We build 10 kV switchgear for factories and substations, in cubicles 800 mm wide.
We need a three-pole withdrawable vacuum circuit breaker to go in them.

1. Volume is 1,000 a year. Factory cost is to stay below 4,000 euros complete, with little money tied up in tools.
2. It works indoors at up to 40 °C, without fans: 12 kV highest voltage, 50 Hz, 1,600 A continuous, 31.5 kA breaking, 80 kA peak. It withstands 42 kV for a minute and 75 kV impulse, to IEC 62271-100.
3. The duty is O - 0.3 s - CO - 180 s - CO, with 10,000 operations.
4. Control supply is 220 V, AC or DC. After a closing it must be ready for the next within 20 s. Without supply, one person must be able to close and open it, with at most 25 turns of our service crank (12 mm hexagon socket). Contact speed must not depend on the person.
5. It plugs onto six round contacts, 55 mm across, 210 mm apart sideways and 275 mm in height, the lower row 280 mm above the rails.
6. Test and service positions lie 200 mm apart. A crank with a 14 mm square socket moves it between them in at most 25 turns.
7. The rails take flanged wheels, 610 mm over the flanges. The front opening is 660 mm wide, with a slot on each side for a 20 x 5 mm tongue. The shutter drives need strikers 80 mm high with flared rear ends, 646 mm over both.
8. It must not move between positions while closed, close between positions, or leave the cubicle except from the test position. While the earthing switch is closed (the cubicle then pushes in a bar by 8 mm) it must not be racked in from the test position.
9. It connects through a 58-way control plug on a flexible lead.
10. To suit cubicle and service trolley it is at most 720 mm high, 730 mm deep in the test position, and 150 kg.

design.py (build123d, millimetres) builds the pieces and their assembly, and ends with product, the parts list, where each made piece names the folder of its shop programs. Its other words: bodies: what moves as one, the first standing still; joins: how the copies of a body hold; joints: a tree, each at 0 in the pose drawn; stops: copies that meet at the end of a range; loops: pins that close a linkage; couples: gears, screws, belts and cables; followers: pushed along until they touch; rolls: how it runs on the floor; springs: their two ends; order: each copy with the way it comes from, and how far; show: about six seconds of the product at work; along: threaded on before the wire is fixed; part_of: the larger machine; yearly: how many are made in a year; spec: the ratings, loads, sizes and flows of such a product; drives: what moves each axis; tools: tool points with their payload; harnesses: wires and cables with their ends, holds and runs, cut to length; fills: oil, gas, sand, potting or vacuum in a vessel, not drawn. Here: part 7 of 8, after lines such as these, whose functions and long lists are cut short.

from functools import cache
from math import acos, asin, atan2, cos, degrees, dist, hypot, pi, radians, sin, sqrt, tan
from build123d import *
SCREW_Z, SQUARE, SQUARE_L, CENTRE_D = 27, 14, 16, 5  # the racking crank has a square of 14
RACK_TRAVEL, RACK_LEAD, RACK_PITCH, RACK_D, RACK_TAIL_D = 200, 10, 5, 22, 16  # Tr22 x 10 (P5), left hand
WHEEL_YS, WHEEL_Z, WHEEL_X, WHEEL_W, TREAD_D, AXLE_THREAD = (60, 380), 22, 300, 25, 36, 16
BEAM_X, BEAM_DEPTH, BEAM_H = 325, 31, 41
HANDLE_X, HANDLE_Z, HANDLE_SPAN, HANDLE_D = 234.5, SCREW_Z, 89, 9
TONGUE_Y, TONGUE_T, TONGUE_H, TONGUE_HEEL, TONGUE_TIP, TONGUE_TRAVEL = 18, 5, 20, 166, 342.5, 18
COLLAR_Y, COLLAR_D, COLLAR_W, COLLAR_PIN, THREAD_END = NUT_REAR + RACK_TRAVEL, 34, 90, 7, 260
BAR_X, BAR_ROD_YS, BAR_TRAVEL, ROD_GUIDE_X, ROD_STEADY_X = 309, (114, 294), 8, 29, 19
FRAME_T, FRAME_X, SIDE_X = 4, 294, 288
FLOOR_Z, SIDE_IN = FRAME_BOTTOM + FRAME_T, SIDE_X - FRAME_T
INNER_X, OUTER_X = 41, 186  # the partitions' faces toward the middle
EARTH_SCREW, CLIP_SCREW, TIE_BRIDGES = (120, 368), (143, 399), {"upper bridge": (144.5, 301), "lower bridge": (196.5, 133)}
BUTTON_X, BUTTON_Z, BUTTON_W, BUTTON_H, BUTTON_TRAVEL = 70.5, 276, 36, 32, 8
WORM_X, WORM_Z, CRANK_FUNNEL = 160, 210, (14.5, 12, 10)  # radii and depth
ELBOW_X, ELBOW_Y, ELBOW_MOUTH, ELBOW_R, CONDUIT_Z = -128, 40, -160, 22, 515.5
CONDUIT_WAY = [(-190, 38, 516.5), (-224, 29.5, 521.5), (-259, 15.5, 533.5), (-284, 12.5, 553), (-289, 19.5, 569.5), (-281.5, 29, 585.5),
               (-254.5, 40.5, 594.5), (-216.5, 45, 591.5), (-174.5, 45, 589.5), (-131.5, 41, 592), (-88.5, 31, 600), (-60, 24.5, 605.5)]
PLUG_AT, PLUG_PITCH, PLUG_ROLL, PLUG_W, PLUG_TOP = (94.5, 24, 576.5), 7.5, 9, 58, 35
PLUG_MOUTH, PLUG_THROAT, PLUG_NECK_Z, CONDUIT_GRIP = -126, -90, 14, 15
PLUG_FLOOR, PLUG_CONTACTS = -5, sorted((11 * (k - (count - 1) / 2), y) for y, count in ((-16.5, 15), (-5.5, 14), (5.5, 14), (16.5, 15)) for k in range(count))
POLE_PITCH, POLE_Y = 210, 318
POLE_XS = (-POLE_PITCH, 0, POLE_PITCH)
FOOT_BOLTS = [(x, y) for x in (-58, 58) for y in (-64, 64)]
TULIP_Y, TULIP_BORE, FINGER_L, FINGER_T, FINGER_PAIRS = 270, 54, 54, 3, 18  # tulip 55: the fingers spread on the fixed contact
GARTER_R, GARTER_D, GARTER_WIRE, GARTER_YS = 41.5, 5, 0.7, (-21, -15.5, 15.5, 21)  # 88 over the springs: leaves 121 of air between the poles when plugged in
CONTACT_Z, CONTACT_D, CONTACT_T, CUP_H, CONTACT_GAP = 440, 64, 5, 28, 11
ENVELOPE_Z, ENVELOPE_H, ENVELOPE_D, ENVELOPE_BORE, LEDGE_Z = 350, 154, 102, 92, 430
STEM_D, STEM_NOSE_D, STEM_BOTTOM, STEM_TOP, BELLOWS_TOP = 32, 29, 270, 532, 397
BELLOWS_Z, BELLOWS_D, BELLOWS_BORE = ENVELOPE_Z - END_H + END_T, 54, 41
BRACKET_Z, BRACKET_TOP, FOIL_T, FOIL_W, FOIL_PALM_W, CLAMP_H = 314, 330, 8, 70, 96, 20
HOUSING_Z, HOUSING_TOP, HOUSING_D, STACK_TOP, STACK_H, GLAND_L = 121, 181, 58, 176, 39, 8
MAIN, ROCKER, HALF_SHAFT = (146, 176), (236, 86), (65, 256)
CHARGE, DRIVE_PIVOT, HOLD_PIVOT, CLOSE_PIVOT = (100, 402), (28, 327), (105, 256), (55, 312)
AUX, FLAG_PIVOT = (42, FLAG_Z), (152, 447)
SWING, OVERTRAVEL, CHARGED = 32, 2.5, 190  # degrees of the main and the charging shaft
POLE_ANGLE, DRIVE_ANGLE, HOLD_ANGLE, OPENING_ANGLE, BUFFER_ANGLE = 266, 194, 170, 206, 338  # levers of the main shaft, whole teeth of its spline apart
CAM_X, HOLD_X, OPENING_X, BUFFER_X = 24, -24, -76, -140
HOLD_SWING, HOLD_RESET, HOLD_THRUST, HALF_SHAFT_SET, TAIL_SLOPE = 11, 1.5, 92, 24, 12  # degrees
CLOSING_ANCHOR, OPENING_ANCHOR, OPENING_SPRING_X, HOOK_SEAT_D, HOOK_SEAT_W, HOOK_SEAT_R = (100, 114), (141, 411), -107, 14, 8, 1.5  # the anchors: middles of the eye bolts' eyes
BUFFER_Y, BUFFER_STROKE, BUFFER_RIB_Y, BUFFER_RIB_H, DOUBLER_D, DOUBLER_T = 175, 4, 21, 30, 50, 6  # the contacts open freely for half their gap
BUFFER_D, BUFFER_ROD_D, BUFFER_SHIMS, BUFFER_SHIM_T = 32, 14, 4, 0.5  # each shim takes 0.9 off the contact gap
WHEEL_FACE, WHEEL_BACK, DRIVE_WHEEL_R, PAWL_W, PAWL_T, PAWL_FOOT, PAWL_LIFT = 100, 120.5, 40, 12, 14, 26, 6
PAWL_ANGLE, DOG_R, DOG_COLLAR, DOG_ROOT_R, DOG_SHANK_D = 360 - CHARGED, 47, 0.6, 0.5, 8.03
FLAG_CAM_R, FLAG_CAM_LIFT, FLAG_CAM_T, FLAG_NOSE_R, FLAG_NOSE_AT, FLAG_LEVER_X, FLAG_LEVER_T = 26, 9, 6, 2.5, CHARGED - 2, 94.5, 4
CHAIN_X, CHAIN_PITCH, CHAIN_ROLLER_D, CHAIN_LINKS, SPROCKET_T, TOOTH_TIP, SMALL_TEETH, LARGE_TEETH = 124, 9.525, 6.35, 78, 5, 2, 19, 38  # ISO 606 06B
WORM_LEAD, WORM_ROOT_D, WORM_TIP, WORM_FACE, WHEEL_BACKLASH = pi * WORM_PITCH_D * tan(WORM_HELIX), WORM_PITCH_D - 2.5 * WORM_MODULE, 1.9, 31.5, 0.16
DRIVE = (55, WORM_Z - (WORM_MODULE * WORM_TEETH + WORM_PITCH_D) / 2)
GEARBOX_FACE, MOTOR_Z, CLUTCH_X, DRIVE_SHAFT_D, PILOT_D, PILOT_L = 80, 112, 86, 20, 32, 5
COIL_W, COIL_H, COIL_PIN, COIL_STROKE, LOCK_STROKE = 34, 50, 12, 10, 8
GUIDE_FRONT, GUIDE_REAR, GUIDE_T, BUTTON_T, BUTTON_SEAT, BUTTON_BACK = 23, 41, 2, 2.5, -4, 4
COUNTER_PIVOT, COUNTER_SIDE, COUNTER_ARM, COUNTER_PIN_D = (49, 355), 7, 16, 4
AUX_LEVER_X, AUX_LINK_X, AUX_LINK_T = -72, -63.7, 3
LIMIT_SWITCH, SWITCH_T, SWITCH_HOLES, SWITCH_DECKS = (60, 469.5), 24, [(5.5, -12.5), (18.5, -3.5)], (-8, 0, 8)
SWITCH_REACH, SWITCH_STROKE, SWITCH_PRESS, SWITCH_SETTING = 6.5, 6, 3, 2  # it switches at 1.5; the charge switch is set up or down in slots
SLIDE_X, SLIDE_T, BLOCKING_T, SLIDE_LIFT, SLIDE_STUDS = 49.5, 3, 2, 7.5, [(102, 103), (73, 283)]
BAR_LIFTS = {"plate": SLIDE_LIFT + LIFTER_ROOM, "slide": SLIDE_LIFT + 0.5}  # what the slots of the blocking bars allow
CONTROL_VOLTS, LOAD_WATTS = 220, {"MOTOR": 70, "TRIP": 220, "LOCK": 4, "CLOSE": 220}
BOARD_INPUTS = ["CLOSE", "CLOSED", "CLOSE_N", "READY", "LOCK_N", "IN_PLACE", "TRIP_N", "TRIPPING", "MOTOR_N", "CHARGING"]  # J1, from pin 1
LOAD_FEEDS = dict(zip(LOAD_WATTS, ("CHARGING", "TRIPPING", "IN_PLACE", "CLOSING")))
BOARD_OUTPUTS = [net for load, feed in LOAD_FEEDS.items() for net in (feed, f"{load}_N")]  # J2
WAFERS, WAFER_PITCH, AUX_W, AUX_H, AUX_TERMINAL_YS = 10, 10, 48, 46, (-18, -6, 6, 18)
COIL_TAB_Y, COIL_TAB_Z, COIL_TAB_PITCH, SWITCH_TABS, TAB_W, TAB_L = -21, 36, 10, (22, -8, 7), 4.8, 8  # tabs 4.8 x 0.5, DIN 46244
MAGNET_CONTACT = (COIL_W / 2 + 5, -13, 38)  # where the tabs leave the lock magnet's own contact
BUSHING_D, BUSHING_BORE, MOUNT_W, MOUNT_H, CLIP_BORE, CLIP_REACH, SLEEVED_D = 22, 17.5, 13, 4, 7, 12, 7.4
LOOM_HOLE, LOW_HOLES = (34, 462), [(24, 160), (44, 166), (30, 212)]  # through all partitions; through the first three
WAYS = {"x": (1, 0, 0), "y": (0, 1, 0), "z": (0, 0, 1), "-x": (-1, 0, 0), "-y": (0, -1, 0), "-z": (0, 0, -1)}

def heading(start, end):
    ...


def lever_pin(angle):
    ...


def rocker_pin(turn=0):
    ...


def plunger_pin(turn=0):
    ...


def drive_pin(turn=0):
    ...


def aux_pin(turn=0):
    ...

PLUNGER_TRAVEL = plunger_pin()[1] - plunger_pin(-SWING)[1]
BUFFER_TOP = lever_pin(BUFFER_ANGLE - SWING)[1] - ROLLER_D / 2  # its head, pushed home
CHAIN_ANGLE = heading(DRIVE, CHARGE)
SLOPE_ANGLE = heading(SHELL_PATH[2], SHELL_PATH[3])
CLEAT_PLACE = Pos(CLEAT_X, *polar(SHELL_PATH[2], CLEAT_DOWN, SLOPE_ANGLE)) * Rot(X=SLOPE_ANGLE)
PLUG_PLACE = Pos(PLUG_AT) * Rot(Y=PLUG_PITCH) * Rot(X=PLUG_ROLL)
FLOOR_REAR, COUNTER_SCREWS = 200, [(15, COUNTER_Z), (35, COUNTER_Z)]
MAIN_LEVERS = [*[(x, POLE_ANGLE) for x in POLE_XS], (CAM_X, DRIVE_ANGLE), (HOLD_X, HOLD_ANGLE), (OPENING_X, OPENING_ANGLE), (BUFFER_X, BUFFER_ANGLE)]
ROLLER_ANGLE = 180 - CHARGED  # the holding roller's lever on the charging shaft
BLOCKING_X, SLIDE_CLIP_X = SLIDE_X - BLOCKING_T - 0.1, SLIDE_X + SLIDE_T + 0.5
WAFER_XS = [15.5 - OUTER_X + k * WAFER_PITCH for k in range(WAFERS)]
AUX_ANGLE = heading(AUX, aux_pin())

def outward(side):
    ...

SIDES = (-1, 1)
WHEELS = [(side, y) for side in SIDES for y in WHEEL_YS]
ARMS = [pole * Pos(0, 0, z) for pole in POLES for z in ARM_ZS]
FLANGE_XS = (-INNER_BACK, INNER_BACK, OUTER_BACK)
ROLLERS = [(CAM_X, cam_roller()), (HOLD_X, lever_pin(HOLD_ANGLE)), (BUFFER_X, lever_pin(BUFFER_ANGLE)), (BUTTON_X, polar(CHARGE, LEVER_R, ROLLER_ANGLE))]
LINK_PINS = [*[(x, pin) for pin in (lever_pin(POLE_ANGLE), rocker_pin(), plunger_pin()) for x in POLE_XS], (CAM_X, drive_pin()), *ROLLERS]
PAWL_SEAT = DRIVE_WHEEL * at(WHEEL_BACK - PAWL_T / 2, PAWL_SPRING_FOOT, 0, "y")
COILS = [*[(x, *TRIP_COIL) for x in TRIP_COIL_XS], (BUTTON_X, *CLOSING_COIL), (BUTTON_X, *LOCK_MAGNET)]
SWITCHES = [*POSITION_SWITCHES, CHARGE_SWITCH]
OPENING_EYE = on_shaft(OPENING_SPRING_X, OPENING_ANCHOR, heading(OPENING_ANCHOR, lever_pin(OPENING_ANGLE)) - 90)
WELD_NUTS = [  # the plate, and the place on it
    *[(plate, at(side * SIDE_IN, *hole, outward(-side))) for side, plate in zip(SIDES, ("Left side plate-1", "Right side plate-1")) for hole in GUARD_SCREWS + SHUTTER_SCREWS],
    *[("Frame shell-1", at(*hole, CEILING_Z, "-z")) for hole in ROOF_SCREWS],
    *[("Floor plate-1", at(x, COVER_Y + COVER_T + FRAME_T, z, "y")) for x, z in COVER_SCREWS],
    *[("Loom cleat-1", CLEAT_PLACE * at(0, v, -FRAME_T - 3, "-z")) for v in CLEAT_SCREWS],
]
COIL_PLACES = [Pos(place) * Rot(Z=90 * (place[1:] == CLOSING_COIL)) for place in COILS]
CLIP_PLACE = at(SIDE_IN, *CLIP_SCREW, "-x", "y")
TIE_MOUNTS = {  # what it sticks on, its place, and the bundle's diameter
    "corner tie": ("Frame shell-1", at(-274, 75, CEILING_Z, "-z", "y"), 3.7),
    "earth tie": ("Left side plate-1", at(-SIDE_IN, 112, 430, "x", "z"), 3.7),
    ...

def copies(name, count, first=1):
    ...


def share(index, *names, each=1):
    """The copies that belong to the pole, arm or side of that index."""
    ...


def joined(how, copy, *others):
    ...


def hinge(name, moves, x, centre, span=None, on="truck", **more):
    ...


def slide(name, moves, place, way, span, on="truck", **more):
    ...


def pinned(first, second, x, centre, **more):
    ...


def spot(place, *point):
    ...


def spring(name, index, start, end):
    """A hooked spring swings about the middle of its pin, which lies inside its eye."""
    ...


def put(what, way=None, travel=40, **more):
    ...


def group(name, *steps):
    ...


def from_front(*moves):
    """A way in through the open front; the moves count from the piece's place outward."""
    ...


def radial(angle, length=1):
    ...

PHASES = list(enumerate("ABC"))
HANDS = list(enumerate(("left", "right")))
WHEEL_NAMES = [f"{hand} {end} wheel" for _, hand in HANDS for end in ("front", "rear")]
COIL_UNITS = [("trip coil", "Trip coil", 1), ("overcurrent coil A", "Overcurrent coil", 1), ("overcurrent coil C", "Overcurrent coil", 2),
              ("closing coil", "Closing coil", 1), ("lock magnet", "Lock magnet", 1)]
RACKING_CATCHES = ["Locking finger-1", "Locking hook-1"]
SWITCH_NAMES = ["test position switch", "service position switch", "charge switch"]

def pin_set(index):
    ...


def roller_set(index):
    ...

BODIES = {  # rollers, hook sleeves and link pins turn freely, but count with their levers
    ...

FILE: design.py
    "charging shaft": ["Charging shaft-1", "Closing cam-1", "Roller lever-1", *roller_set(3), *pin_set(13), *copies("Hub pin", 4), *copies("Bearing inner ring", 3, 5), "Drive wheel-1",
                       "Backstop race-1", "Backstop key-1", "Cam key-1", "Locating pin-8", "Flywheel-1", "Flywheel key-1", *share(0, "Hook sleeve", "Hook sleeve clip", each=2),
                       "Pawl pin-1", "Pawl spring-1", "Flag cam-1", "Sprocket circlip-1", *copies("Shaft circlip", 3, 7), *share(0, "Spring crank", "Crank pin", "Flag cam screw", each=2)],
    "pawl": ["Pawl-1"],
    "charge flag": ["Flag lever-1", "Charge flag-1", *copies("Flag screw", 2)],
    "holding latch": ["Holding latch-1", "Hook pin-1"],
    "closing latch": ["Closing latch-1", "Hook pin-2", "Gate pin-1"],
    "blocking plate": ["Blocking plate-1"],
    "blocking slide": ["Blocking slide-1"],
    "half shaft": ["Half shaft-1", *copies("Half shaft clip", 2), "Trip plate-1", *copies("Trip plate screw", 2)],
    "open button": ["Open button-1", "Open rod-1", "Button clip-1"],
    "close button": ["Close button-1", "Close rod-1", "Button clip-2"],
    **{name: [f"{piece} plunger-{k}"] for name, piece, k in COIL_UNITS},
    **{name: share(k, "Micro switch plunger") for k, name in enumerate(SWITCH_NAMES)},
    "plug lever": ["Plug lever-1"],
}

PARTITIONS = ["Left inner partition-1", "Right inner partition-1", "Left outer partition-1", "Right outer partition-1"]
SIDE_PLATES = ["Left side plate-1", "Right side plate-1"]
CROSS_PIECES = ["Trip shelf-1", "Opening anchor-1", *copies("Buffer rib", 2)]
FINGERS = 2 * FINGER_PAIRS

# Screws and plain nuts of frame, mechanism and chassis go in with thread locker; those of the main circuit go in dry, M8 at 20, M12 at 30 and M16 at 60 N m.
JOINS = [
    # MAG fillet welds
    *joined("weld", "Frame shell-1", *PARTITIONS, *SIDE_PLATES, *copies("Rocker lug", 6), "Pawl stop-1", "Switch tab-1"),
    *joined("weld", "Floor plate-1", *PARTITIONS, *SIDE_PLATES, "Frame boss-1", "Frame boss-3", *share(0, "Buffer rib", "Closing anchor", each=2)),
    *joined("weld", "Left side plate-1", "Frame foot-1", "Side boss-1", "Closing anchor-1"),
    *joined("weld", "Right side plate-1", "Frame foot-2", "Side boss-2", "Closing anchor-2"),
    ["Doubler-1", "Holding latch stud-1", "weld"],
    ["Frame foot-1", "Frame boss-2", "weld"], ["Frame foot-2", "Frame boss-4", "weld"],
    *joined("weld", "Left inner partition-1", "Bearing boss-1", "Needle boss-1", "Holding latch stud-1", "Doubler-1", "Stop stud-1", *CROSS_PIECES),
    *joined("weld", "Right inner partition-1", "Bearing boss-2", "Needle boss-2", "Closing latch stud-1", "Flag stud-1", "Stop stud-2", "Stay lug-1", *share(0, "Coil shelf", "Slide stud", each=2)),
    *joined("weld", "Left outer partition-1", "Setting lug-1", *CROSS_PIECES),
    *[join for k, _ in PHASES for join in joined("weld", *share(k, "Rocker hub"), *share(k, "Rocker cheek", each=2))],
    *joined("weld", "Rocker cheek-4", *RACKING_CATCHES), ["Lead screw-1", "Screw tail-1", "weld"],
    *joined("weld", "Drive hub-1", *copies("Drive cheek", 2)),
    *joined("weld", "Beam-1", "Beam channel-1", *share(0, "Beam rib", "Tongue guide", "Tail guide", each=2), "Interlock rail-1"),
    *joined("weld", "Tray-1", "Rod guide-1", "Rod steady-1", *copies("Collar steady", 2)), *joined("weld", "Rod guide-1", *copies("Collar steady", 2)),
    *[[plate, *share(k, "Weld nut"), "weld"] for k, (plate, _) in enumerate(WELD_NUTS)],  # projection welds

    *[[seat, *share(k, "Bearing outer ring"), "press"] for k, seat in enumerate(share(0, "Bearing boss", "Side boss", each=2) + copies("Bearing flange", 3))],
    ["Backstop flange-1", "Backstop-1", "press"], *[[*share(k, "Needle boss", "Needle bearing"), "press"] for k, _ in HANDS],
    *[[*roller_set(k), "press"] for k in range(len(ROLLERS))],
    # The inner rings are a push fit on h6, and circlips locate the shafts
    *joined("press", "Main shaft-1", *copies("Bearing inner ring", 4), *copies("Locating pin", 7)),
    *joined("press", "Charging shaft-1", *copies("Bearing inner ring", 3, 5), "Backstop race-1", "Locating pin-8", *copies("Hub pin", 4)),
    *[[plate, *share(k, "Spring post"), "press"] for k, plate in enumerate((PARTITIONS[2], *PARTITIONS[:2]))],
    *[[plate, *share(k, "Shaft cap"), "snap"] for k, plate in enumerate(SIDE_PLATES)],
    *[[*share(k, "Spring crank", "Crank pin"), "press"] for k, _ in HANDS],
    *joined("press", "Large sprocket-1", "Sprocket bush-1", "Drive dog-1"),
    *joined("press", "Worm case-1", *share(0, "Drive bush", "Bracket dowel", each=2), "Front worm bush-1", "Rear worm bush-1"),
    *joined("press", "Board bracket-1", *copies("Standoff", 4), *copies("Clinch nut", 2)),
    ["Drive wheel-1", "Pawl pin-1", "press"], ["Drive shaft-1", "Sprocket pin-1", "press"], ["Screw tail-1", "Collar pin-1", "press"],
    ["Small sprocket-1", "Roller clutch-1", "press"], ["Worm wheel-1", "Clutch bearing-1", "press"],
    ["Clutch race-1", "Motor shaft-1", "press"], ["Clutch bearing race-1", "Drive shaft-1", "press"],
    ["Open button-1", "Open rod-1", "press"], ["Close button-1", "Close rod-1", "press"],
    ["Auxiliary lever-1", "Auxiliary pin-1", "press"], ["Holding latch-1", "Hook pin-1", "press"], *joined("press", "Closing latch-1", "Hook pin-2", "Gate pin-1"),
    *joined("snap", "Conduit-1", "Elbow-1", "Control plug-1"),
    *[join for k, _ in HANDS for join in joined("snap", PARTITIONS[k], *share(k, "Inner bushing", each=2))],
    *[[PARTITIONS[2 + k % 2], *share(k, "Outer bushing"), "snap"] for k in range(3)],
    *[[under, *share(k, "Tie mount"), "glue"] for k, (under, _, _) in enumerate(TIE_MOUNTS.values())],
    *[[*share(k, "Contact arm", "Arm foot"), "braze"] for k in range(len(ARMS))],
]
for k, _ in PHASES:
    JOINS += [
        *joined("overmould", *share(k, "Pole tube"), *share(k, "Pole insert", each=5), *share(k, "Terminal", each=2)),
        *joined("overmould", *share(k, "Insulating rod", "Rod stud", "Spring housing")),
        [*share(k, "Pole tube", "Pole cap"), "snap"],
        [*share(k, "Stem clamp", "Moving stem"), "clamp"],
        *joined("braze", *share(k, "Envelope", "Vapour shield"), *share(k, "Seal ring", each=2)),
        *joined("braze", *share(k, "Bellows cup", "Moving stem")),
        [*share(2 * k, "End plate"), *share(k, "Bellows"), "braze"],  # its other end is brazed to the bellows cup
        [*share(2 * k + 1, "End plate"), *share(k, "Fixed stem"), "braze"],
        [*share(2 * k, "End plate"), *share(k, "Key ring"), "braze"],
    ]
    for end, stem in ((2 * k, "Moving stem"), (2 * k + 1, "Fixed stem")):
        JOINS += [*joined("braze", *share(end, "Seal ring", "End plate", "Edge shield")), *joined("braze", *share(end, "Contact cup", "Contact support", "Contact disc"), *share(k, stem))]

TRIPPED = {"open button": BUTTON_TRAVEL}
UNLATCHED = {**TRIPPED, "holding latch": -HOLD_SWING}
OPENED = {**UNLATCHED, "main shaft": -SWING}
UNLOCKED = {"lock magnet": LOCK_STROKE}
READY = {**OPENED, **UNLOCKED}
CHARGING_TURN = CHARGED * LARGE_TEETH / SMALL_TEETH
CAM_LEAD = 6
RACK_TURN = 360 * RACK_TRAVEL / RACK_LEAD

JOINTS = [
    slide("racking", "beam", (0, 0, SCREW_Z), "-y", [0, RACK_TRAVEL]),
    {"name": "racking screw", "type": "hinge", "on": "beam", "moves": "lead screw", "at": [0, BEAM_DEPTH / 2, SCREW_Z], "axis": [0, 1, 0], "range": [0, RACK_TURN], "after": OPENED},
    *[slide(f"{hand} handle", f"{hand} tongue", (side * HANDLE_X, TONGUE_Y, HANDLE_Z), outward(-side), [0, TONGUE_TRAVEL], on="beam") for side, (_, hand) in zip(SIDES, HANDS)],
    *[hinge(name, name, side * (WHEEL_X + 9), (y, WHEEL_Z)) for name, (side, y) in zip(WHEEL_NAMES, WHEELS)],
    slide("earthing interlock", "interlock bar", (BAR_X, BAR_ROD_YS[1], SCREW_Z), "-x", [0, BAR_TRAVEL]),

    hinge("main shaft", "main shaft", 0, MAIN, [-SWING, OVERTRAVEL], after=UNLATCHED),
    *[joint for x, (_, phase) in zip(POLE_XS, PHASES) for joint in (
        hinge(f"link {phase}", f"link {phase}", x, lever_pin(POLE_ANGLE), on="main shaft"),
        hinge(f"rocker {phase}", f"rocker {phase}", x, ROCKER),
        slide(f"plunger {phase}", f"plunger {phase}", (x, POLE_Y, HOUSING_Z), "z", [-PLUNGER_TRAVEL, 0.2]),
        slide(f"contact {phase}", f"contact {phase}", (x, POLE_Y, ENVELOPE_Z), "z", [-CONTACT_GAP, 0]))],
    hinge("drive link", "drive link", CAM_X, lever_pin(DRIVE_ANGLE), on="main shaft"),
    hinge("drive lever", "drive lever", CAM_X, DRIVE_PIVOT),
    hinge("auxiliary link", "auxiliary link", AUX_LINK_X, lever_pin(OPENING_ANGLE), on="main shaft"),
    hinge("position flag", "position flag", AUX_LEVER_X, AUX),
    hinge("counter lever", "counter lever", COUNTER_SIDE, COUNTER_PIVOT, [-6, 60]),
    slide("buffer", "buffer rod", (BUFFER_X, BUFFER_Y, BUFFER_TOP), "-z", [0, BUFFER_STROKE]),

    hinge("charging", "drive shaft", WORM_X, DRIVE, [0, CHARGING_TURN]),  # one charge; the shaft turns on without end, two turns a cycle
    {"name": "hand charging", "type": "hinge", "on": "truck", "moves": "worm", "at": [WORM_X, DRIVE[0], WORM_Z], "axis": [0, 1, 0]},
    hinge("large sprocket", "large sprocket", CHAIN_X, CHARGE),
    # The charging shaft runs in the frame. The dog takes it along by the pawl, and the springs throw it on ahead
    hinge("closing stroke", "charging shaft", CHAIN_X, CHARGE, [0, 360 - CHARGED], on="large sprocket",
          after={"charging": CHARGING_TURN, **UNLOCKED, "close button": BUTTON_TRAVEL, "main shaft": OVERTRAVEL}),
    {"name": "pawl", "type": "slide", "on": "charging shaft", "moves": "pawl", "at": list(PAWL_SEAT.position), "axis": radial(PAWL_ANGLE + 180), "range": [0, PAWL_LIFT]},
    hinge("charge flag", "charge flag", FLAG_LEVER_X, FLAG_PIVOT, [-11, 0]),

    slide("open button", "open button", (-BUTTON_X, GUIDE_FRONT, BUTTON_Z), "y", [0, BUTTON_TRAVEL]),
    slide("close button", "close button", (BUTTON_X, GUIDE_FRONT, BUTTON_Z), "y", [0, BUTTON_TRAVEL], after=READY),
    hinge("half shaft", "half shaft", -INNER_X, HALF_SHAFT, [-23, 0]),
    hinge("holding latch", "holding latch", HOLD_X, HOLD_PIVOT, [-HOLD_SWING, HOLD_RESET], after={**TRIPPED, "main shaft": OVERTRAVEL}),  # its roller and its spring move it
    hinge("closing latch", "closing latch", BUTTON_X, CLOSE_PIVOT, [0, 13]),
    *[slide(f"blocking {bar}", f"blocking {bar}", (x, *lever_pin(DRIVE_ANGLE)), "z", [0, BAR_LIFTS[bar]]) for bar, x in (("plate", BLOCKING_X + BLOCKING_T / 2), ("slide", SLIDE_X + SLIDE_T / 2))],
    *[slide(name, name, place, "z", [0, COIL_STROKE]) for (name, _, _), place in zip(COIL_UNITS[:3], COILS)],

    slide("closing coil", "closing coil", COILS[3], "z", [0, COIL_STROKE], after=READY),
    slide("lock magnet", "lock magnet", COILS[4], "-z", [0, LOCK_STROKE]),
    slide(SWITCH_NAMES[0], SWITCH_NAMES[0], SWITCHES[0].position, "y", [-SWITCH_PRESS, SWITCH_STROKE - SWITCH_PRESS]),
    slide(SWITCH_NAMES[1], SWITCH_NAMES[1], SWITCHES[1].position, "-y", [0, SWITCH_STROKE]),
    slide(SWITCH_NAMES[2], SWITCH_NAMES[2], SWITCHES[2].position, "z", [0, SWITCH_STROKE]),
    {"name": "plug lever", "type": "hinge", "on": "truck", "moves": "plug lever", "at": PLUG_AT, "axis": list(-PLUG_PLACE.y_axis.direction), "range": [0, 70],
     "holds_by": ["Control plug-1", "Plug lever-1"]},
]

STOPS = [
    {"joint": "racking", "at": 0, "between": ["Thrust block-1", "Tray-1"]},
    {"joint": "racking", "at": RACK_TRAVEL, "between": ["Stop collar-1", "Racking nut-1"]},
    *[{"joint": f"{hand} handle", "at": end, "between": [*share(k, "Handle"), "Beam-1"]} for k, hand in HANDS for end in (0, TONGUE_TRAVEL)],
    {"joint": "earthing interlock", "at": 0, "between": ["Interlock pin-1", "Tray-1"]},
    {"joint": "earthing interlock", "at": BAR_TRAVEL, "between": ["Interlock bar-1", "Tray-1"]},
    *[stop for k, word in enumerate(("Open", "Close")) for stop in (
        {"joint": f"{word.lower()} button", "at": 0, "between": share(k, "Button clip", "Button guide")},
        {"joint": f"{word.lower()} button", "at": BUTTON_TRAVEL, "between": [f"{word} rod-1", *share(k, "Button guide")]})],
    {"joint": "main shaft", "at": -SWING, "between": ["Roller-3", "Buffer rod-1"]},
    *[{"joint": f"blocking {bar}", "at": end, "between": [f"Blocking {bar}-1", "Slide stud-1"]} for bar, lift in BAR_LIFTS.items() for end in (0, lift)],
    {"joint": "half shaft", "at": 0, "between": ["Trip plate-1", "Setting screw-1"]},
    {"joint": "holding latch", "at": HOLD_RESET, "between": ["Holding latch-1", "Stop sleeve-1"]},
    {"joint": "closing latch", "at": 0, "between": ["Closing latch-1", "Stop sleeve-2"]},
]

LOOPS = [
    *[loop for x, (_, phase) in zip(POLE_XS, PHASES) for loop in (
        pinned(f"link {phase}", f"rocker {phase}", x, rocker_pin()),
        pinned(f"plunger {phase}", f"rocker {phase}", x, plunger_pin(), type="slot", along=[0, 1, 0]))],
    pinned("drive link", "drive lever", CAM_X, drive_pin()),
    pinned("auxiliary link", "position flag", AUX_LINK_X + AUX_LINK_T / 2, aux_pin()),
]

FOLLOWERS = [
    *[{"joint": f"contact {phase}", "between": share(k, "Housing nut", "Plunger"), "toward": 1} for k, phase in PHASES],
    {"joint": "buffer", "between": ["Buffer rod-1", "Roller-3"], "toward": -1},
    {"joint": "counter lever", "between": ["Counter lever-1", "Drive cheek-1"], "toward": -1},
    {"joint": "pawl", "between": ["Pawl-1", "Pawl stop-1"], "toward": -1},
    {"joint": "charge flag", "between": ["Flag lever-1", "Flag cam-1"], "toward": 1},
    {"joint": "half shaft", "between": ["Trip plate-1", "Open rod-1", "Trip coil plunger-1", *copies("Overcurrent coil plunger", 2)], "toward": 1},
    {"joint": "closing latch", "between": ["Closing latch-1", "Close rod-1", "Closing coil plunger-1"], "toward": -1},
    {"joint": "blocking plate", "between": ["Blocking plate-1", "Lifter pin-1", "Gate pin-1"], "toward": -1},
    {"joint": "blocking slide", "between": ["Blocking slide-1", "Switch striker-1"], "toward": -1},
    *[{"joint": name, "between": [*share(k, "Micro switch plunger"), by], "toward": -1}
      for k, (name, by) in enumerate(zip(SWITCH_NAMES, ("Switch striker-1", "Switch striker-1", "Flag lever-1")))],
]

SPRING_ENDS = [
    *[spring("Closing spring", k, "truck", "charging shaft") for k, _ in HANDS],
    spring("Opening spring", 0, "truck", "main shaft"),
    spring("Reset spring", 0, "truck", "half shaft"),
    spring("Return spring", 0, "truck", "closing latch"),
    spring("Latch spring", 0, "truck", "holding latch"),
    *[spring("Button spring", k, "truck", body) for k, body in enumerate(("open button", "close button"))],
    spring("Pawl spring", 0, "charging shaft", "pawl"),
    *[spring("Tongue spring", k, "beam", f"{hand} tongue") for k, hand in HANDS],
    spring("Interlock spring", 0, "truck", "interlock bar"),
    # The flexible link only bends
    *[ends for x, (k, phase) in zip(POLE_XS, PHASES) for ends in (
        {"copy": f"Contact spring-{k + 1}", "from": [f"plunger {phase}", [x, POLE_Y, STACK_TOP - STACK_H]], "to": [f"contact {phase}", [x, POLE_Y, STACK_TOP]]},
        {"copy": f"Bellows-{k + 1}", "from": ["truck", [x, POLE_Y, BELLOWS_Z]], "to": [f"contact {phase}", [x, POLE_Y, BELLOWS_TOP]]},
        {"copy": f"Flexible link-{k + 1}", "from": ["truck", [x, POLE_Y - 20, BRACKET_Z]], "to": [f"contact {phase}", [x, POLE_Y - 20, STEM_BOTTOM]]})],
]


def tie(name):
    _, place, bundle = TIE_MOUNTS[name]
    return {"tie": f"Tie mount-{list(TIE_MOUNTS).index(name) + 1}", "at": spot(place, 0, 0, MOUNT_H + bundle / 2), "along": list(place.x_axis.direction)}


def breakout(x, y, z, way):
    return {"at": [x, y, z], "along": WAYS[way]}


def coil_tabs(index):
    (_, piece, k), place = COIL_UNITS[index], COIL_PLACES[index]
    return {"on": f"{piece}-{k}", "by": "spade 4.8", "at": spot(place, 0, COIL_TAB_Y, COIL_TAB_Z), "out": WAYS["-z"], "row": list(place.x_axis.direction), "pitch": COIL_TAB_PITCH}


def switch_tabs(index, decks=2):
    """13-14 and 23-24 make when the plunger is pressed, 31-32 breaks."""
    place, (x, y, pitch) = SWITCHES[index], SWITCH_TABS
    pins = {name: spot(place, x, y + side * pitch / 2, z) for names, z in zip((("13", "14"), ("23", "24"), ("31", "32")), SWITCH_DECKS[:decks]) for name, side in zip(names, SIDES)}
    return {"on": f"Micro switch-{index + 1}", "by": "spade 4.8", "at": spot(place, x, y, sum(SWITCH_DECKS[:decks]) / decks), "out": list(place.x_axis.direction), "pins": pins}


def covered(cover, *via):
    return {"via": list(via), "cover": cover}


def board_input(net):
    return f"board.{BOARD_INPUTS.index(net) + 1}"


# The terminals of wafer n are n3 and n4 (make), n1 and n2 (break). The first two wafers serve the breaker, the third is spare, the others serve the cubicle.
AUX_TERMINALS = {f"{n}{digit}": [x, AUX[0] + y, AUX[1] + AUX_H / 2] for n, x in enumerate(WAFER_XS, 1) for digit, y in zip((3, 4, 1, 2), AUX_TERMINAL_YS)}
CONTROL_WIRE, TRANSFORMER_WIRE = "0.75 mm2 black", "2.5 mm2 yellow"
AMPS = {**{load: round(watts / CONTROL_VOLTS, 2) for load, watts in LOAD_WATTS.items()}, "RELAY": 0.02}
PLUG_WIRES = [  # net, far end, wire, amps; from contact 1 on
    ("PE", "earth.1", "2.5 mm2 green-yellow", 0),
    *[(f"CT_{phase}{k}", f"overcurrent {phase}.{k}", TRANSFORMER_WIRE, 5) for phase in "AC" for k in (1, 2)],
    *[(load, end, CONTROL_WIRE, AMPS[load]) for load, end in (("MOTOR", "charged.31"), ("TRIP", "aux.13"), ("LOCK", "test.13"), ("CLOSE", "aux.23"))],
    *[(f"{load}_N", board_input(f"{load}_N"), CONTROL_WIRE, AMPS[load]) for load in LOAD_WATTS],
    *[(f"{switch.upper()}_{pin}", f"{switch}.{pin}", CONTROL_WIRE, 0.1) for switch in ("test", "service", "charged") for pin in (23, 24)],
    *[(f"AUX_{terminal}", f"aux.{terminal}", CONTROL_WIRE, 0.1) for terminal in list(AUX_TERMINALS)[12:]],
]
INNER_WIRES = [
    ("CHARGING", "charged.32", board_input("CHARGING"), "MOTOR"),
    ("TRIPPING", "aux.14", board_input("TRIPPING"), "TRIP"),
    ("LOCK", "test.13", "service.13", "LOCK"), ("IN_PLACE", "service.14", "test.14", "LOCK"), ("IN_PLACE", "test.14", board_input("IN_PLACE"), "LOCK"),
    ("CLOSE", "aux.23", board_input("CLOSE"), "CLOSE"), ("CLOSED", "aux.24", board_input("CLOSED"), "RELAY"),
    ("CLOSE", board_input("CLOSE"), "charged.13", "CLOSE"), ("ARMED", "charged.14", "unlocked.1", "CLOSE"), ("UNLOCKED", "unlocked.2", "aux.21", "CLOSE"),
    ("READY", "aux.22", board_input("READY"), "CLOSE"),
]
COIL_TIES = ("shelf tie", "inner tie", "magnet tie")

HARNESSES = [
    {"name": "Control", "after": "Chassis screw-1",
     "ends": {
         "plug": {"on": "Control plug-1", "by": "ferrule", "at": spot(PLUG_PLACE, -84, 0, PLUG_NECK_Z), "out": list(-PLUG_PLACE.x_axis.direction),
                  "pins": {str(k): spot(PLUG_PLACE, *contact, PLUG_FLOOR + 2) for k, contact in enumerate(PLUG_CONTACTS[::-1][:len(PLUG_WIRES)], 1)}},
         "aux": {"on": "Auxiliary switch-1", "by": "lead", "at": [sum(WAFER_XS) / WAFERS, AUX[0], AUX[1] + AUX_H / 2], "out": WAYS["z"], "pins": AUX_TERMINALS},
         "board": {"board": "Control board-1", "ref": "J1", "fitted_in_place": True},
         "earth": {"on": "Earth stud-1", "by": "ring M5", "at": [-SIDE_IN, *EARTH_SCREW], "out": WAYS["z"], "row": WAYS["x"]},
         "unlocked": {"on": "Lock magnet-1", "by": "spade 4.8", "at": spot(COIL_PLACES[4], *MAGNET_CONTACT), "out": WAYS["-y"], "row": WAYS["z"], "pitch": COIL_TAB_PITCH},
         "overcurrent A": coil_tabs(1), "overcurrent C": coil_tabs(2), "test": switch_tabs(0), "service": switch_tabs(1), "charged": switch_tabs(2, 3)},
     "holds": {
         **{name: tie(name) for name in TIE_MOUNTS if name not in COIL_TIES},
         "clip": {"by": "Cable clip-1", "at": spot(CLIP_PLACE, CLIP_REACH, 0, CLIP_BORE / 2 + 1.2), "along": WAYS["z"]},
         "cleat": {"tie": "Loom cleat-1", "at": spot(CLEAT_PLACE, 16.5, 0, -FRAME_T - 20 - SLEEVED_D / 2), "along": list(CLEAT_PLACE.y_axis.direction)},
         **{name: {"tie": "Right side plate-1", "at": [SIDE_IN - SLEEVED_D / 2, *bridge], "along": WAYS["z"]} for name, bridge in TIE_BRIDGES.items()},
         "fan": breakout(ELBOW_X, ELBOW_Y, 480, "-z"), "bay": breakout(-200, *LOOM_HOLE, "-x"), "right": breakout(54, *LOOM_HOLE, "x"),
         "coils": breakout(-178, *LOW_HOLES[0], "x"), "chassis": breakout(145, FLOOR_REAR - 10, 40, "-x")},
     "runs": [
         {"via": ["plug", 624, *[spot(PLUG_PLACE, x, 0, PLUG_NECK_Z) for x in (PLUG_THROAT, PLUG_MOUTH)], *CONDUIT_WAY[::-1],
                  (ELBOW_MOUTH, ELBOW_Y, CONDUIT_Z), (ELBOW_X - 5, ELBOW_Y, CONDUIT_Z - 6), "fan"], "in": "Conduit-1"},
         ["fan", 48, "aux"],
         ["fan", 85, (-155, 38, 460), "bay", 60, "board"],
         ["bay", 102, (-250, 40, 476), "corner tie", 76, "earth tie", 54, "earth"],
         covered("ties", "bay", 110, (-215, 20, 445), "upper tie", 132, "lower tie", 105, (-207, 21, 180), "coils"),
         ["coils", 60, "overcurrent C"], ["coils", 95, (-140, 16, 166), "overcurrent A"],
         covered("ties", "fan", 145, (-108, 37, 462), (-INNER_X, *LOOM_HOLE), "middle tie", 59, "right"), ["right", 70, (68, 50, 474), "switch tie", 80, (78, 122, 479), "charged"],
         ["right", 50, (62, 22, 452), "partition tie", 130, "button tie", 110, (50, 15, 258), (74, 14, 248), "unlocked"],
         covered("sleeve", "right", 58, "roof tie", 146, (OUTER_X, *LOOM_HOLE), "outer tie", 120, (277, 65, 450), "side tie", 64, "clip", 100, "upper bridge", 94, "cleat",
                 128, (255, 182, 176), "lower bridge", 148, (256, 192, 62), "floor tie", 43, "chassis"),
         covered("sleeve", "chassis", 105, (126, 250, 38), "test"), covered("sleeve", "chassis", 105, "tray tie", 62, "service")],
     "wires": [*[[net, f"plug.{k}", end, wire, amps] for k, (net, end, wire, amps) in enumerate(PLUG_WIRES, 1)],
               *[[net, start, end, CONTROL_WIRE, AMPS[load]] for net, start, end, load in INNER_WIRES]]},
    {"name": "Coils", "after": "Chain-1",
     "ends": {
         "board": {"board": "Control board-1", "ref": "J2", "fitted_in_place": True},
         "motor": {"on": "Gear motor-1", "by": "lead", "at": [-46, DRIVE[0], MOTOR_Z + 21], "out": WAYS["-x"]},
         "trip": coil_tabs(0), "close": coil_tabs(3), "lock": coil_tabs(4)},
     "holds": {**{name: tie(name) for name in COIL_TIES}, "left": breakout(-130, 47, 172, "x"), "right": breakout(52, *LOW_HOLES[2], "x")},
     "runs": [
         covered("ties", "board", 125, (-225, 44, 186), "shelf tie", 31, "left"),
         ["left", 95, (-92, 17, 172), "trip"], ["left", 98, "motor"],
         covered("ties", "left", 65, "inner tie", 134, (-INNER_X, *LOW_HOLES[1]), "right"),
         ["right", 34, "lock"], ["right", 78, (88, 36, 214), "magnet tie", 65, "close"]],
     "wires": [[net, f"board.{BOARD_OUTPUTS.index(net) + 1}", f"{load.lower()}.{pin}", CONTROL_WIRE, AMPS[load]]
               for load, feed in LOAD_FEEDS.items() for pin, net in enumerate((feed, f"{load}_N"), 1)]},
]


def pin_steps(index, clip_from="-y", travel=40):
    """A link pin, from the nearer side of the breaker, and its clip."""
    return [put(share(index, "Link pin"), "x" if LINK_PINS[index][0] >= 0 else "-x", travel), put(share(index, "Link clip"), clip_from, 16)]


def roller_steps(index, way):
    roller, bearing = roller_set(index)
    return [group(f"roller {index + 1}", put(roller), put(bearing, "x")), put(f"@roller {index + 1}", way)]


def frame_steps():
    return [
        group("left inner partition", put(PARTITIONS[0]), put(["Bearing boss-1", "Doubler-1"], "-x"), put(["Holding latch stud-1", "Stop stud-1", "Needle boss-1"], "x")),
        group("right inner partition", put(PARTITIONS[1]), put(["Bearing boss-2", "Closing latch stud-1", "Flag stud-1", "Stop stud-2", *share(0, "Coil shelf", "Slide stud", each=2)], "x"),
              put(["Needle boss-2", "Stay lug-1"], "-x")),
        group("left outer partition", put(PARTITIONS[2]), put("Setting lug-1", "x")),
        group("left bay", put("@left inner partition"), put("Trip shelf-1", "-x"), put("@left outer partition", "-x")),
        *[group(f"{hand} side", put(SIDE_PLATES[k]), put([*share(k, "Side boss", "Closing anchor"), *share(k, "Weld nut", each=4)], outward(-SIDES[k]))) for k, hand in HANDS],
        group("floor", put("Floor plate-1"), put(copies("Weld nut", 2, 11) + copies("Buffer rib", 2), "z")),
        put("Frame shell-1"),
        put(copies("Rocker lug", 6), "-z", 120), put(["Pawl stop-1", "Switch tab-1", *copies("Weld nut", 2, 9)], "-y", 200),
        *[put(name, "-y", 220) for name in ("@left bay", "@right inner partition", PARTITIONS[3])],
        put("Opening anchor-1", "-y", 180),
        *[put(f"@{hand} side", outward(SIDES[k]), 90) for k, hand in HANDS],
        put("@floor", "-z"), put(copies("Frame foot", 2), "-z"), put(copies("Frame boss", 4), "-z"),
        *[put(share(k, "Bearing outer ring", "Bearing inner ring"), from_front((13 * SIDES[k], 0, 0), (0, 0, -20))) for k, _ in HANDS],
        *[put(share(k, "Needle bearing"), from_front((-12 * SIDES[k], 0, 0))) for k, _ in HANDS],
        put(copies("Stop sleeve", 2), from_front((30, 0, 0))),
    ]


def linkage_steps():
    steps, over_stay = [], from_front((0, -30, 0), (0, 0, 38))
    for k, phase in PHASES:
        left, right = share(k, "Rocker cheek", each=2)
        steps += [
            group(f"rocker {phase}", put(share(k, "Rocker hub")), put(left, "-x"), put(right, "x"), *[put(RACKING_CATCHES, "x")] * (k == 1)),
            put(f"@rocker {phase}", "-z" if k == 1 else [[0, 66, 0], [0, 0, -70]], 70),
        ]
    return steps + [
        put("Rocker pin-2", "x", 330), put("Rocker pin-1", "-x", 120), put("Rocker pin-3", "x", 120), put(copies("Rocker clip", 6), "-z", 60),
        *[put(shim, from_front((0, 0, BUFFER_RIB_H + 2))) for shim in copies("Buffer shim", BUFFER_SHIMS)],
        put(["Buffer-1", "Buffer rod-1"], from_front((0, 0, BUFFER_RIB_H + 2))), put("Buffer screw-1", "-z"),
        group("holding lever", put("Shaft lever-5"), *roller_steps(1, "-y"), *pin_steps(11)),
        group("opening lever", put("Shaft lever-6"), put("Opening pin-1", "-x")),
        group("buffer lever", put("Shaft lever-7"), *roller_steps(2, "y"), *pin_steps(12)),
        put(copies("Shaft lever", 3), from_front()), put("Shaft lever-4", over_stay), put(copies("Shaft circlip", 4), from_front()), put("@holding lever", from_front()),
        put("@buffer lever", from_front((0, -40, 0), (0, 0, 50))), put("@opening lever", from_front((0, 0, 45))),
        put("Main shaft-1", "x", 600),  # levers and circlips are threaded on as it goes in
        *[put(share(2 + k, "Bearing outer ring", "Bearing inner ring"), outward(SIDES[k])) for k, _ in HANDS],
        *[put(share(4 + k, "Shaft circlip"), outward(SIDES[k])) for k, _ in HANDS],
        *[put(share(k, "Locating pin"), from_front(radial(angle - 90, 45))) for k, (_, angle) in enumerate(MAIN_LEVERS)],
        put(copies("Pole link", 3), from_front((0, -40, 0), (0, 0, 16))),
        *[put(share(k, "Link pin"), from_front(((-28, 70, 28)[k % 3], 0, 0), (0, 0, lift))) for k, lift in enumerate((22, -10, 22, 32, 8, 32))],
        put(copies("Link clip", 6), from_front((0, -30, 0), (0, 0, 8))),
        group("drive lever", put("Drive hub-1"), put("Drive cheek-1", "-x", 70), put("Drive cheek-2", "x"), *roller_steps(0, "y"), put("Drive link-1", "y"), *pin_steps(9), *pin_steps(10)),
        put("@drive lever", over_stay), put("Drive pivot-1", from_front((-110, 0, 0))), put(copies("Pivot clip", 2), from_front()),
        put("Lifter pin-1", from_front((40, 0, 0))), put("Lifter clip-1", from_front()),
        group("opening eye", put("Opening eye bolt-1"), put("Eye lock nut-3", tuple(-OPENING_EYE.z_axis.direction), 70)),
        put("@opening eye", from_front(OPENING_EYE.z_axis.direction * 55)), put("Tension nut-3", from_front(OPENING_EYE.z_axis.direction * -42)),
        put("Opening spring-1", from_front(radial(heading(lever_pin(OPENING_ANGLE), OPENING_ANCHOR) + 90, 30), (0, 0, 30))),
    ]


def charging_steps():
    def pinned_on(piece, way, pin, angle):
        return put(piece, way, 260), put(pin, radial(angle), 80)

    return [
        group("roller lever", put("Roller lever-1"), *roller_steps(3, radial(ROLLER_ANGLE)), *pin_steps(13)),
        group("drive wheel", put("Drive wheel-1"), put("Pawl spring-1", radial(PAWL_ANGLE)), put("Pawl-1", radial(PAWL_ANGLE)), put("Pawl pin-1", "-x"),
              put("Flag cam-1", "-x"), put(copies("Flag cam screw", 2), "-x")),
        group("large sprocket", put("Large sprocket-1"), put(["Sprocket bush-1", "Drive dog-1"], "-x")),
        *[group(f"flange {k + 1}", put(share(k, "Bearing flange")), put(share(4 + k, "Bearing outer ring", "Bearing inner ring"), outward(-x))) for k, x in enumerate(FLANGE_XS)],
        group("backstop", put("Backstop flange-1"), put(["Backstop-1", "Backstop race-1"], "x")),
        *[group(f"{hand} crank", put(share(k, "Spring crank")), *[put(share(k, name), outward(SIDES[k])) for name in ("Crank pin", "Hook sleeve")],
                put(share(k, "Hook sleeve clip"), "-y", 20)) for k, hand in HANDS],
        group("charging shaft", put("Charging shaft-1"), put("Cam key-1", "z"), *pinned_on("Closing cam-1", "x", "Locating pin-8", 0), put("@flange 1", "-x", 200), put("@flange 2", "x", 200),
              *pinned_on("@roller lever", "x", "Hub pin-1", ROLLER_ANGLE + 90), *pinned_on("@drive wheel", "x", "Hub pin-4", PAWL_ANGLE + 90),
              put("@large sprocket", "x", 130), put("Sprocket circlip-1", "x", 100), put(["Backstop key-1", "Flywheel key-1"], "z"), put("Flywheel-1", "x", 100), put("Shaft circlip-9", "x", 80),
              put("@backstop", "-x", 60), put("@flange 3", "x", 60), put("Shaft circlip-7", "-x"), put("Shaft circlip-8", "x"),
              *pinned_on("@left crank", "-x", "Hub pin-2", 0), *pinned_on("@right crank", "x", "Hub pin-3", 0)),
        put("@charging shaft", from_front()),
        *[put(share(k, "Flange nut"), from_front((-SIDES[k // 2 % 2], 0, 0), *[(0, 14, 0), (0, 0, 16 if k % 2 else 64)] * (k != 4))) for k in range(8)],
        *[put(share(k, "Flange screw", each=2), from_front((way, 0, 0))) for k, way in enumerate((-26, 26))],
        *[put(screw, from_front((way, 0, 0), (0, 0, lift))) for names, way in ((copies("Backstop screw", 2), -31), (copies("Flange screw", 2, 5), 17)) for screw, lift in zip(names, (-22, 4))],
        put(copies("Tension nut", 2), from_front()),
        *[step for k, hand in HANDS for step in (group(f"{hand} eye", put(share(k, "Closing eye bolt")), put(share(k, "Eye lock nut"), "-z", 60)), put(f"@{hand} eye", from_front((0, 0, 45))))],
        *[put(share(k, "Closing spring"), from_front((-SIDES[k] * 12, 0, 0))) for k, _ in HANDS],
    ]


def latch_steps():
    return [
        *[put(f"Blocking {bar}-1", [[46, 0, 0], [0, 0, -260]]) for bar in ("plate", "slide")], put(copies("Slide clip", 2), from_front((0, -12, 0), (10, 0, 0))),
        group("auxiliary lever", put("Auxiliary lever-1"), put("Auxiliary pin-1", "x")),
        group("auxiliary switch", put(["Auxiliary switch-1", "Auxiliary shaft-1"]), put("@auxiliary lever", "x", 60), put("Auxiliary set screw-1", radial(AUX_ANGLE + 180)),
              put("Position flag-1", "x"), put("Drum screw-1", "x", 70)),
        put("@auxiliary switch", from_front()), put(copies("Auxiliary screw", 2), from_front((-14, 0, 0))),
        put("Auxiliary link-1", [[7, 0, 0], [0, 0, -380]]), put("Opening pin clip-1", from_front()), put("Auxiliary clip-1", from_front((0, 0, -20))),
        group("holding latch", put("Holding latch-1"), put("Hook pin-1", "x")), group("closing latch", put("Closing latch-1"), put(["Hook pin-2", "Gate pin-1"], "-x")),
        put("@holding latch", from_front((16, 0, 0))), put("@closing latch", from_front((13, 0, 0), (0, -50, 0), (0, 0, -16))), put(copies("Stud clip", 2), from_front()),
        *[put(share(k, "Spring post"), from_front((way, 0, 0), (0, 0, 10))) for k, way in enumerate((8, 8, 40))],
        put("Latch spring-1", from_front((20, 0, 0))), put("Half shaft-1", "-x", 360), put(copies("Half shaft clip", 2), from_front()),
        put("Trip plate-1", from_front()), put(copies("Trip plate screw", 2), from_front((0, 0, -16))),
        put("Reset spring-1", from_front((16, 0, 0), (0, 0, 3))), put("Return spring-1", from_front((40, 0, 0))),
        put("Setting lock nut-1", from_front()), put("Setting screw-1", from_front((0, 0, 26))),
        *[put([f"{piece}-{k}", f"{piece} plunger-{k}"], from_front()) for _, piece, k in COIL_UNITS[:3]],
        *[put([f"{piece}-{k}", f"{piece} plunger-{k}"], from_front((50, 0, 0))) for _, piece, k in COIL_UNITS[3:]],
        put(copies("Coil screw", 2 * len(COILS)), from_front((0, 0, -50))),
    ]


def drive_steps():
    return [
        group("worm wheel", put("Worm wheel-1"), put(["Clutch bearing-1", "Clutch bearing race-1"], "x")),
        group("small sprocket", put("Small sprocket-1"), put(["Roller clutch-1", "Clutch race-1"], "-x")),
        group("charging unit", put("Worm case-1"), put("Drive bush-1", "-x"), put("Drive bush-2", "x"), put("Rear worm bush-1", "y"), put("@worm wheel", "y", 80), put("Drive shaft-1", "x", 90),
              put("Worm-1", "-y", 80, lead=WORM_LEAD, at=[WORM_X, DRIVE[0], WORM_Z]), put("Front worm bush-1", "-y", 60), put(copies("Bracket dowel", 2), "-x"), put("@small sprocket", "-x"),
              put("Sprocket pin-1", radial(CHAIN_ANGLE + 90), 60), put("Motor bracket-1", "-x", 60), put(["Gear motor-1", "Motor shaft-1"], "-x"), put(copies("Motor screw", 2), "x", 120)),
        put("@charging unit", from_front()), *[put(copies(name, 2), from_front((24, 0, 0))) for name in ("Case washer", "Case screw")],
        put("Motor stay-1", "-y"), put(["Case washer-3", *copies("Stay washer", 2)], "-y"), put(["Case screw-3", *copies("Stay screw", 2)], "-y"),
        put("Chain-1", in_place="wound"),  # laid on open and closed by its connecting link
    ]


def control_steps():
    return [
        group("charge flag", put("Flag lever-1"), put("Charge flag-1", "x"), put(copies("Flag screw", 2), "x")),
        put("@charge flag", from_front((8, 0, 0), (0, -24, 0), (-8, 0, 0)), turn={"at": [0, *FLAG_PIVOT], "axis": [1, 0, 0], "angle": -16}), put("Stud clip-3", from_front((0, -16, 0), (0, 0, 10))),
        put(["Micro switch-3", "Micro switch plunger-3"], from_front()), put("Switch nut plate-1", from_front()), put(copies("Switch screw", 2, 5), from_front((31, 0, 0))),
        put(["Counter-1", "Counter lever-1"], "-y", 80), put(copies("Counter screw", 2), from_front((-14, 0, 0))),
        *[step for k, word in enumerate(("Open", "Close")) for step in (
            group(f"{word.lower()} rod", put(f"{word} rod-1"), put(f"{word} button-1", "-y"), put(share(k, "Button spring"), "y", 70)),
            put(share(k, "Button guide"), "-y", 50), put(share(k, "Button guide screw", each=2), from_front((SIDES[k] * 42, 0, 0))),
            put(f"@{word.lower()} rod", "-y", 70), put(share(k, "Button clip"), from_front((0, 0, 24))))],
        group("cleat", put("Loom cleat-1"), put(copies("Weld nut", 2, 13), radial(SLOPE_ANGLE - 90))),
        put("@cleat", from_front((-8, 0, 0))), put(copies("Cleat washer", 2), radial(SLOPE_ANGLE + 90)), put(copies("Cleat screw", 2), radial(SLOPE_ANGLE + 90)),
        put("Cable clip-1", from_front((0, 0, 45))), put(["Clip screw-1", "Shaft cap-2"], "x"), put("Clip nut-1", from_front((-8, 0, 0), (0, 0, 45))),
        put(["Earth stud-1", "Shaft cap-1"], "-x"), *[put(f"Earth stud {name}-1", from_front((9, 0, 0), (0, 0, 45))) for name in ("washer", "nut")],
        *[put(share(k, "Inner bushing", each=2), from_front((-SIDES[k] * 8, 0, 0))) for k, _ in HANDS],
        *[put(share(k, "Outer bushing"), from_front((-SIDES[k % 2] * 8, 0, 0))) for k in range(3)],
        put(copies("Tie mount", len(TIE_MOUNTS) - 2), from_front()), put(share(len(TIE_MOUNTS) - 2, "Tie mount"), "-z"),
        group("control plug", put(["Control plug-1", "Plug lever-1"]), put("Conduit-1", tuple(-PLUG_PLACE.x_axis.direction), 20), put("Elbow-1", "x", 20)),
        put("@control plug", "z"), put(copies("Elbow screw", 2), from_front((0, 0, -16))),
        group("board", put("Board bracket-1"), put(copies("Clinch nut", 2), "x"), put(copies("Standoff", 4), "y"), put("Control board-1", "-y"), put(copies("Board screw", 4), "-y")),
        put("@board", "-y", 60), put(copies("Board bracket washer", 2), "-x"), put(copies("Board bracket screw", 2), "-x"),
    ]


def pole_steps(k, phase):
    lower, upper, contact = 2 * k, 2 * k + 1, ("Contact cup", "Contact support", "Contact disc")
    *foot_inserts, stay_insert = share(k, "Pole insert", each=5)
    *foot_screws, stay_screw = share(k, "Pole screw", each=5)
    return [
        group(f"interrupter {phase}", put(share(k, "Moving stem")), *[put(share(lower, name), "z") for name in contact],
              put(share(k, "Bellows cup"), "-z", 140), put(share(k, "Bellows"), "-z", 140), put(share(lower, "End plate"), "-z", 100), put(share(k, "Key ring"), "-z", 100),
              group(f"envelope {phase}", put(share(k, "Envelope")), put(share(k, "Vapour shield"), "z", 120),
                    *[put(share(end, name), way) for end, way in ((lower, "-z"), (upper, "z")) for name in ("Edge shield", "Seal ring")]),
              put(f"@envelope {phase}", "z", 120), *[put(share(upper, name), "z", 80) for name in contact[::-1]],
              put(share(upper, "End plate"), "z"), put(share(k, "Fixed stem"), "z", 70)),
        # Housing, stud, inserts and terminals lie in the moulds before rod and tube are cast
        group(f"rod {phase}", put(share(k, "Insulating rod")), put(share(k, "Spring housing"), "-z", 50), put(share(k, "Rod stud"), "z"), put(share(k, "Rod lock nut"), "z"), put(share(k, "Rod washer"), "z"),
              put(share(k, "Contact spring"), "-z", 70), put(share(k, "Plunger"), "-z", 70), put(share(k, "Housing nut"), "-z", 50),
              put(share(k, "Plunger lock nut"), "-z"), put(share(k, "Plunger eye"), "-z")),
        group(f"column {phase}", put(f"@interrupter {phase}"), put(share(k, "Upper bracket"), "z"), put(share(k, "Stem washer"), "z"), put(share(k, "Stem screw"), "z", 100),
              put(share(k, "Stem guide"), "-z", 100), put(share(k, "Lower bracket"), "-z", 70),
              group(f"foil {phase}", put(share(k, "Stem clamp")), put(share(k, "Flexible link"), "-y", 70), *[put(share(upper, name, each=2), "-z") for name in ("Link washer", "Link screw")]),
              put(f"@foil {phase}", "-z", 70), *[put(share(lower, name, each=2), "-z", 80) for name in ("Link washer", "Link screw")],
              put(share(lower, "Clamp washer"), "-x"), put(share(upper, "Clamp washer"), "x"), put(share(k, "Clamp screw"), "x", 70), put(share(k, "Clamp nut"), "-x"), put(f"@rod {phase}", "-z", 50)),
        group(f"pole {phase}", put(share(k, "Pole tube")), put(foot_inserts, "-z"), put(stay_insert, "-y"), put(share(k, "Terminal", each=2), "y", 60),
              put(f"@column {phase}", "z", 550), put(share(k, "Terminal screw", each=4), "y", 70), put(share(k, "Pole cap"), "z")),
        put(f"@pole {phase}", "z", 60), *[put(screw, [[0, 0, -20], [-x, 0, 0], [0, 0, -70]] if y > 0 else "-z", 90) for screw, (x, y) in zip(foot_screws, FOOT_BOLTS)], put(stay_screw, from_front()),
        put(share(6 + k, "Link pin"), [[(-30, 45, 30)[k], 0, 0], [0, -30, 0], [0, 0, -60]]), put(share(6 + k, "Link clip"), [[0, -20, 0], [0, 0, -60]]),
    ]

def chassis_steps():
    return [
        group("lead screw", put("Lead screw-1"), put("Screw tail-1", "y")),
        group("thrust block", put("Thrust block-1"), put("@lead screw", "-y", 440), put("Thrust bearing-1", "-y", 50)),
        group("beam", put("Beam-1"), put("Beam channel-1", "-y"), put([*share(0, "Tongue guide", "Tail guide", each=2), "Interlock rail-1"], "y"), put(copies("Beam rib", 2), "y"),
              put(copies("Tongue spring", 2), "y"), *[put(share(k, "Tongue"), outward(SIDES[k]), 230) for k, _ in HANDS], put(copies("Handle", 2), "-y"),
              put(["Left handle lock-1", "Right handle lock-1"], "y"), put(copies("Handle screw", 4), "y"),
              put("@thrust block", "y", 70), put("Racking socket-1", "-y"), put(copies("Socket washer", 2), "-y"), put(copies("Socket bolt", 2), "-y", 50),
              put("Guide rod-1", "y"), put("Guide rod screw-1", "-y", 50)),
        group("chassis", put("Tray-1"), put("Rod guide-1", "-z", 50), put(["Rod steady-1", *copies("Collar steady", 2)], "-z", 50),
              put("Racking nut-1", "-z", 50), put(copies("Nut screw", 4), "z"),
              *[put(share(k, "Micro switch", "Micro switch plunger"), "-z", 50) for k in range(2)], put([*copies("Switch screw", 4), f"Tie mount-{len(TIE_MOUNTS)}"], "-z", 60),
              *[step for k, _ in HANDS for step in (*[put(share(k, name, each=2), outward(SIDES[k]), 50) for name in ("Wheel shim", "Wheel", "Wheel axle")],
                                                    put(share(k, "Axle nut", each=2), [[-SIDES[k] * 14, 0, 0], [0, 0, -40]]))],
              put("Earth strip-1", "-z"), *[put(share(k, name), way) for k, way in enumerate(("-y", "y")) for name in ("Earth washer", "Earth bolt")],
              *[put(share(k, "Earth nut"), [[0, -SIDES[k] * 12, 0], [-30, 0, 0], [0, 0, -40]]) for k, _ in HANDS],
              put("Rod guide screw-1", "y"), put("Rod guide nut-1", [[0, -12, 0], [0, 0, -40]]), put("Interlock spring-1", "-z"), put("Interlock washer-1", "-z"), put("Interlock rod-1", "x", 300),
              put("Interlock pin-1", [[-14, 0, 0], [0, 0, -40]]), put("Interlock bar-1", "x"), put(copies("Interlock screw", 2), "x")),
        put("@chassis", "-z", 60), put(copies("Chassis screw", 4), "-z", 70),
        put("Stop collar-1", [[0, -14, 0], [0, 0, -50]], turn={"at": [0, COLLAR_Y, SCREW_Z], "axis": [0, 1, 0], "angle": 20}),
        put("@beam", "-y", 420), put("Collar pin-1", [[-100, 0, 0], [0, 0, -40]]), put("Switch striker-1", "-z"), put("Guide rod screw-2", [[0, 16, 0], [0, 0, -30]]),
    ]


def arm_steps():
    return [
        *[group(f"arm {k + 1}", put(share(k, "Contact arm")), put(share(k, "Arm foot"), "-y"), put(share(k, "Sleeve ring"), "-y")) for k in range(len(ARMS))],
        put(share(0, "Lower sleeve", "Upper sleeve", each=3), "y"), *[put(f"@arm {k + 1}", "y", 160) for k in range(len(ARMS))],
        put(copies("Arm washer", 6), "y", 160), put(copies("Arm screw", 6), "y", 240),
        put(copies("Tulip carrier", 2 * len(ARMS)), "y"),
        *[put(copies("Tulip finger", FINGERS * len(ARMS))[n::FINGERS], [[15 * sin(angle), 0, 15 * cos(angle)], [0, 60, 0]]) for n in range(FINGERS) for angle in [2 * pi * n / FINGER_PAIRS]],
        put(copies("Garter spring", len(GARTER_YS) * len(ARMS)), in_place="wound"),  # laid round the fingers and hooked end to end
    ]
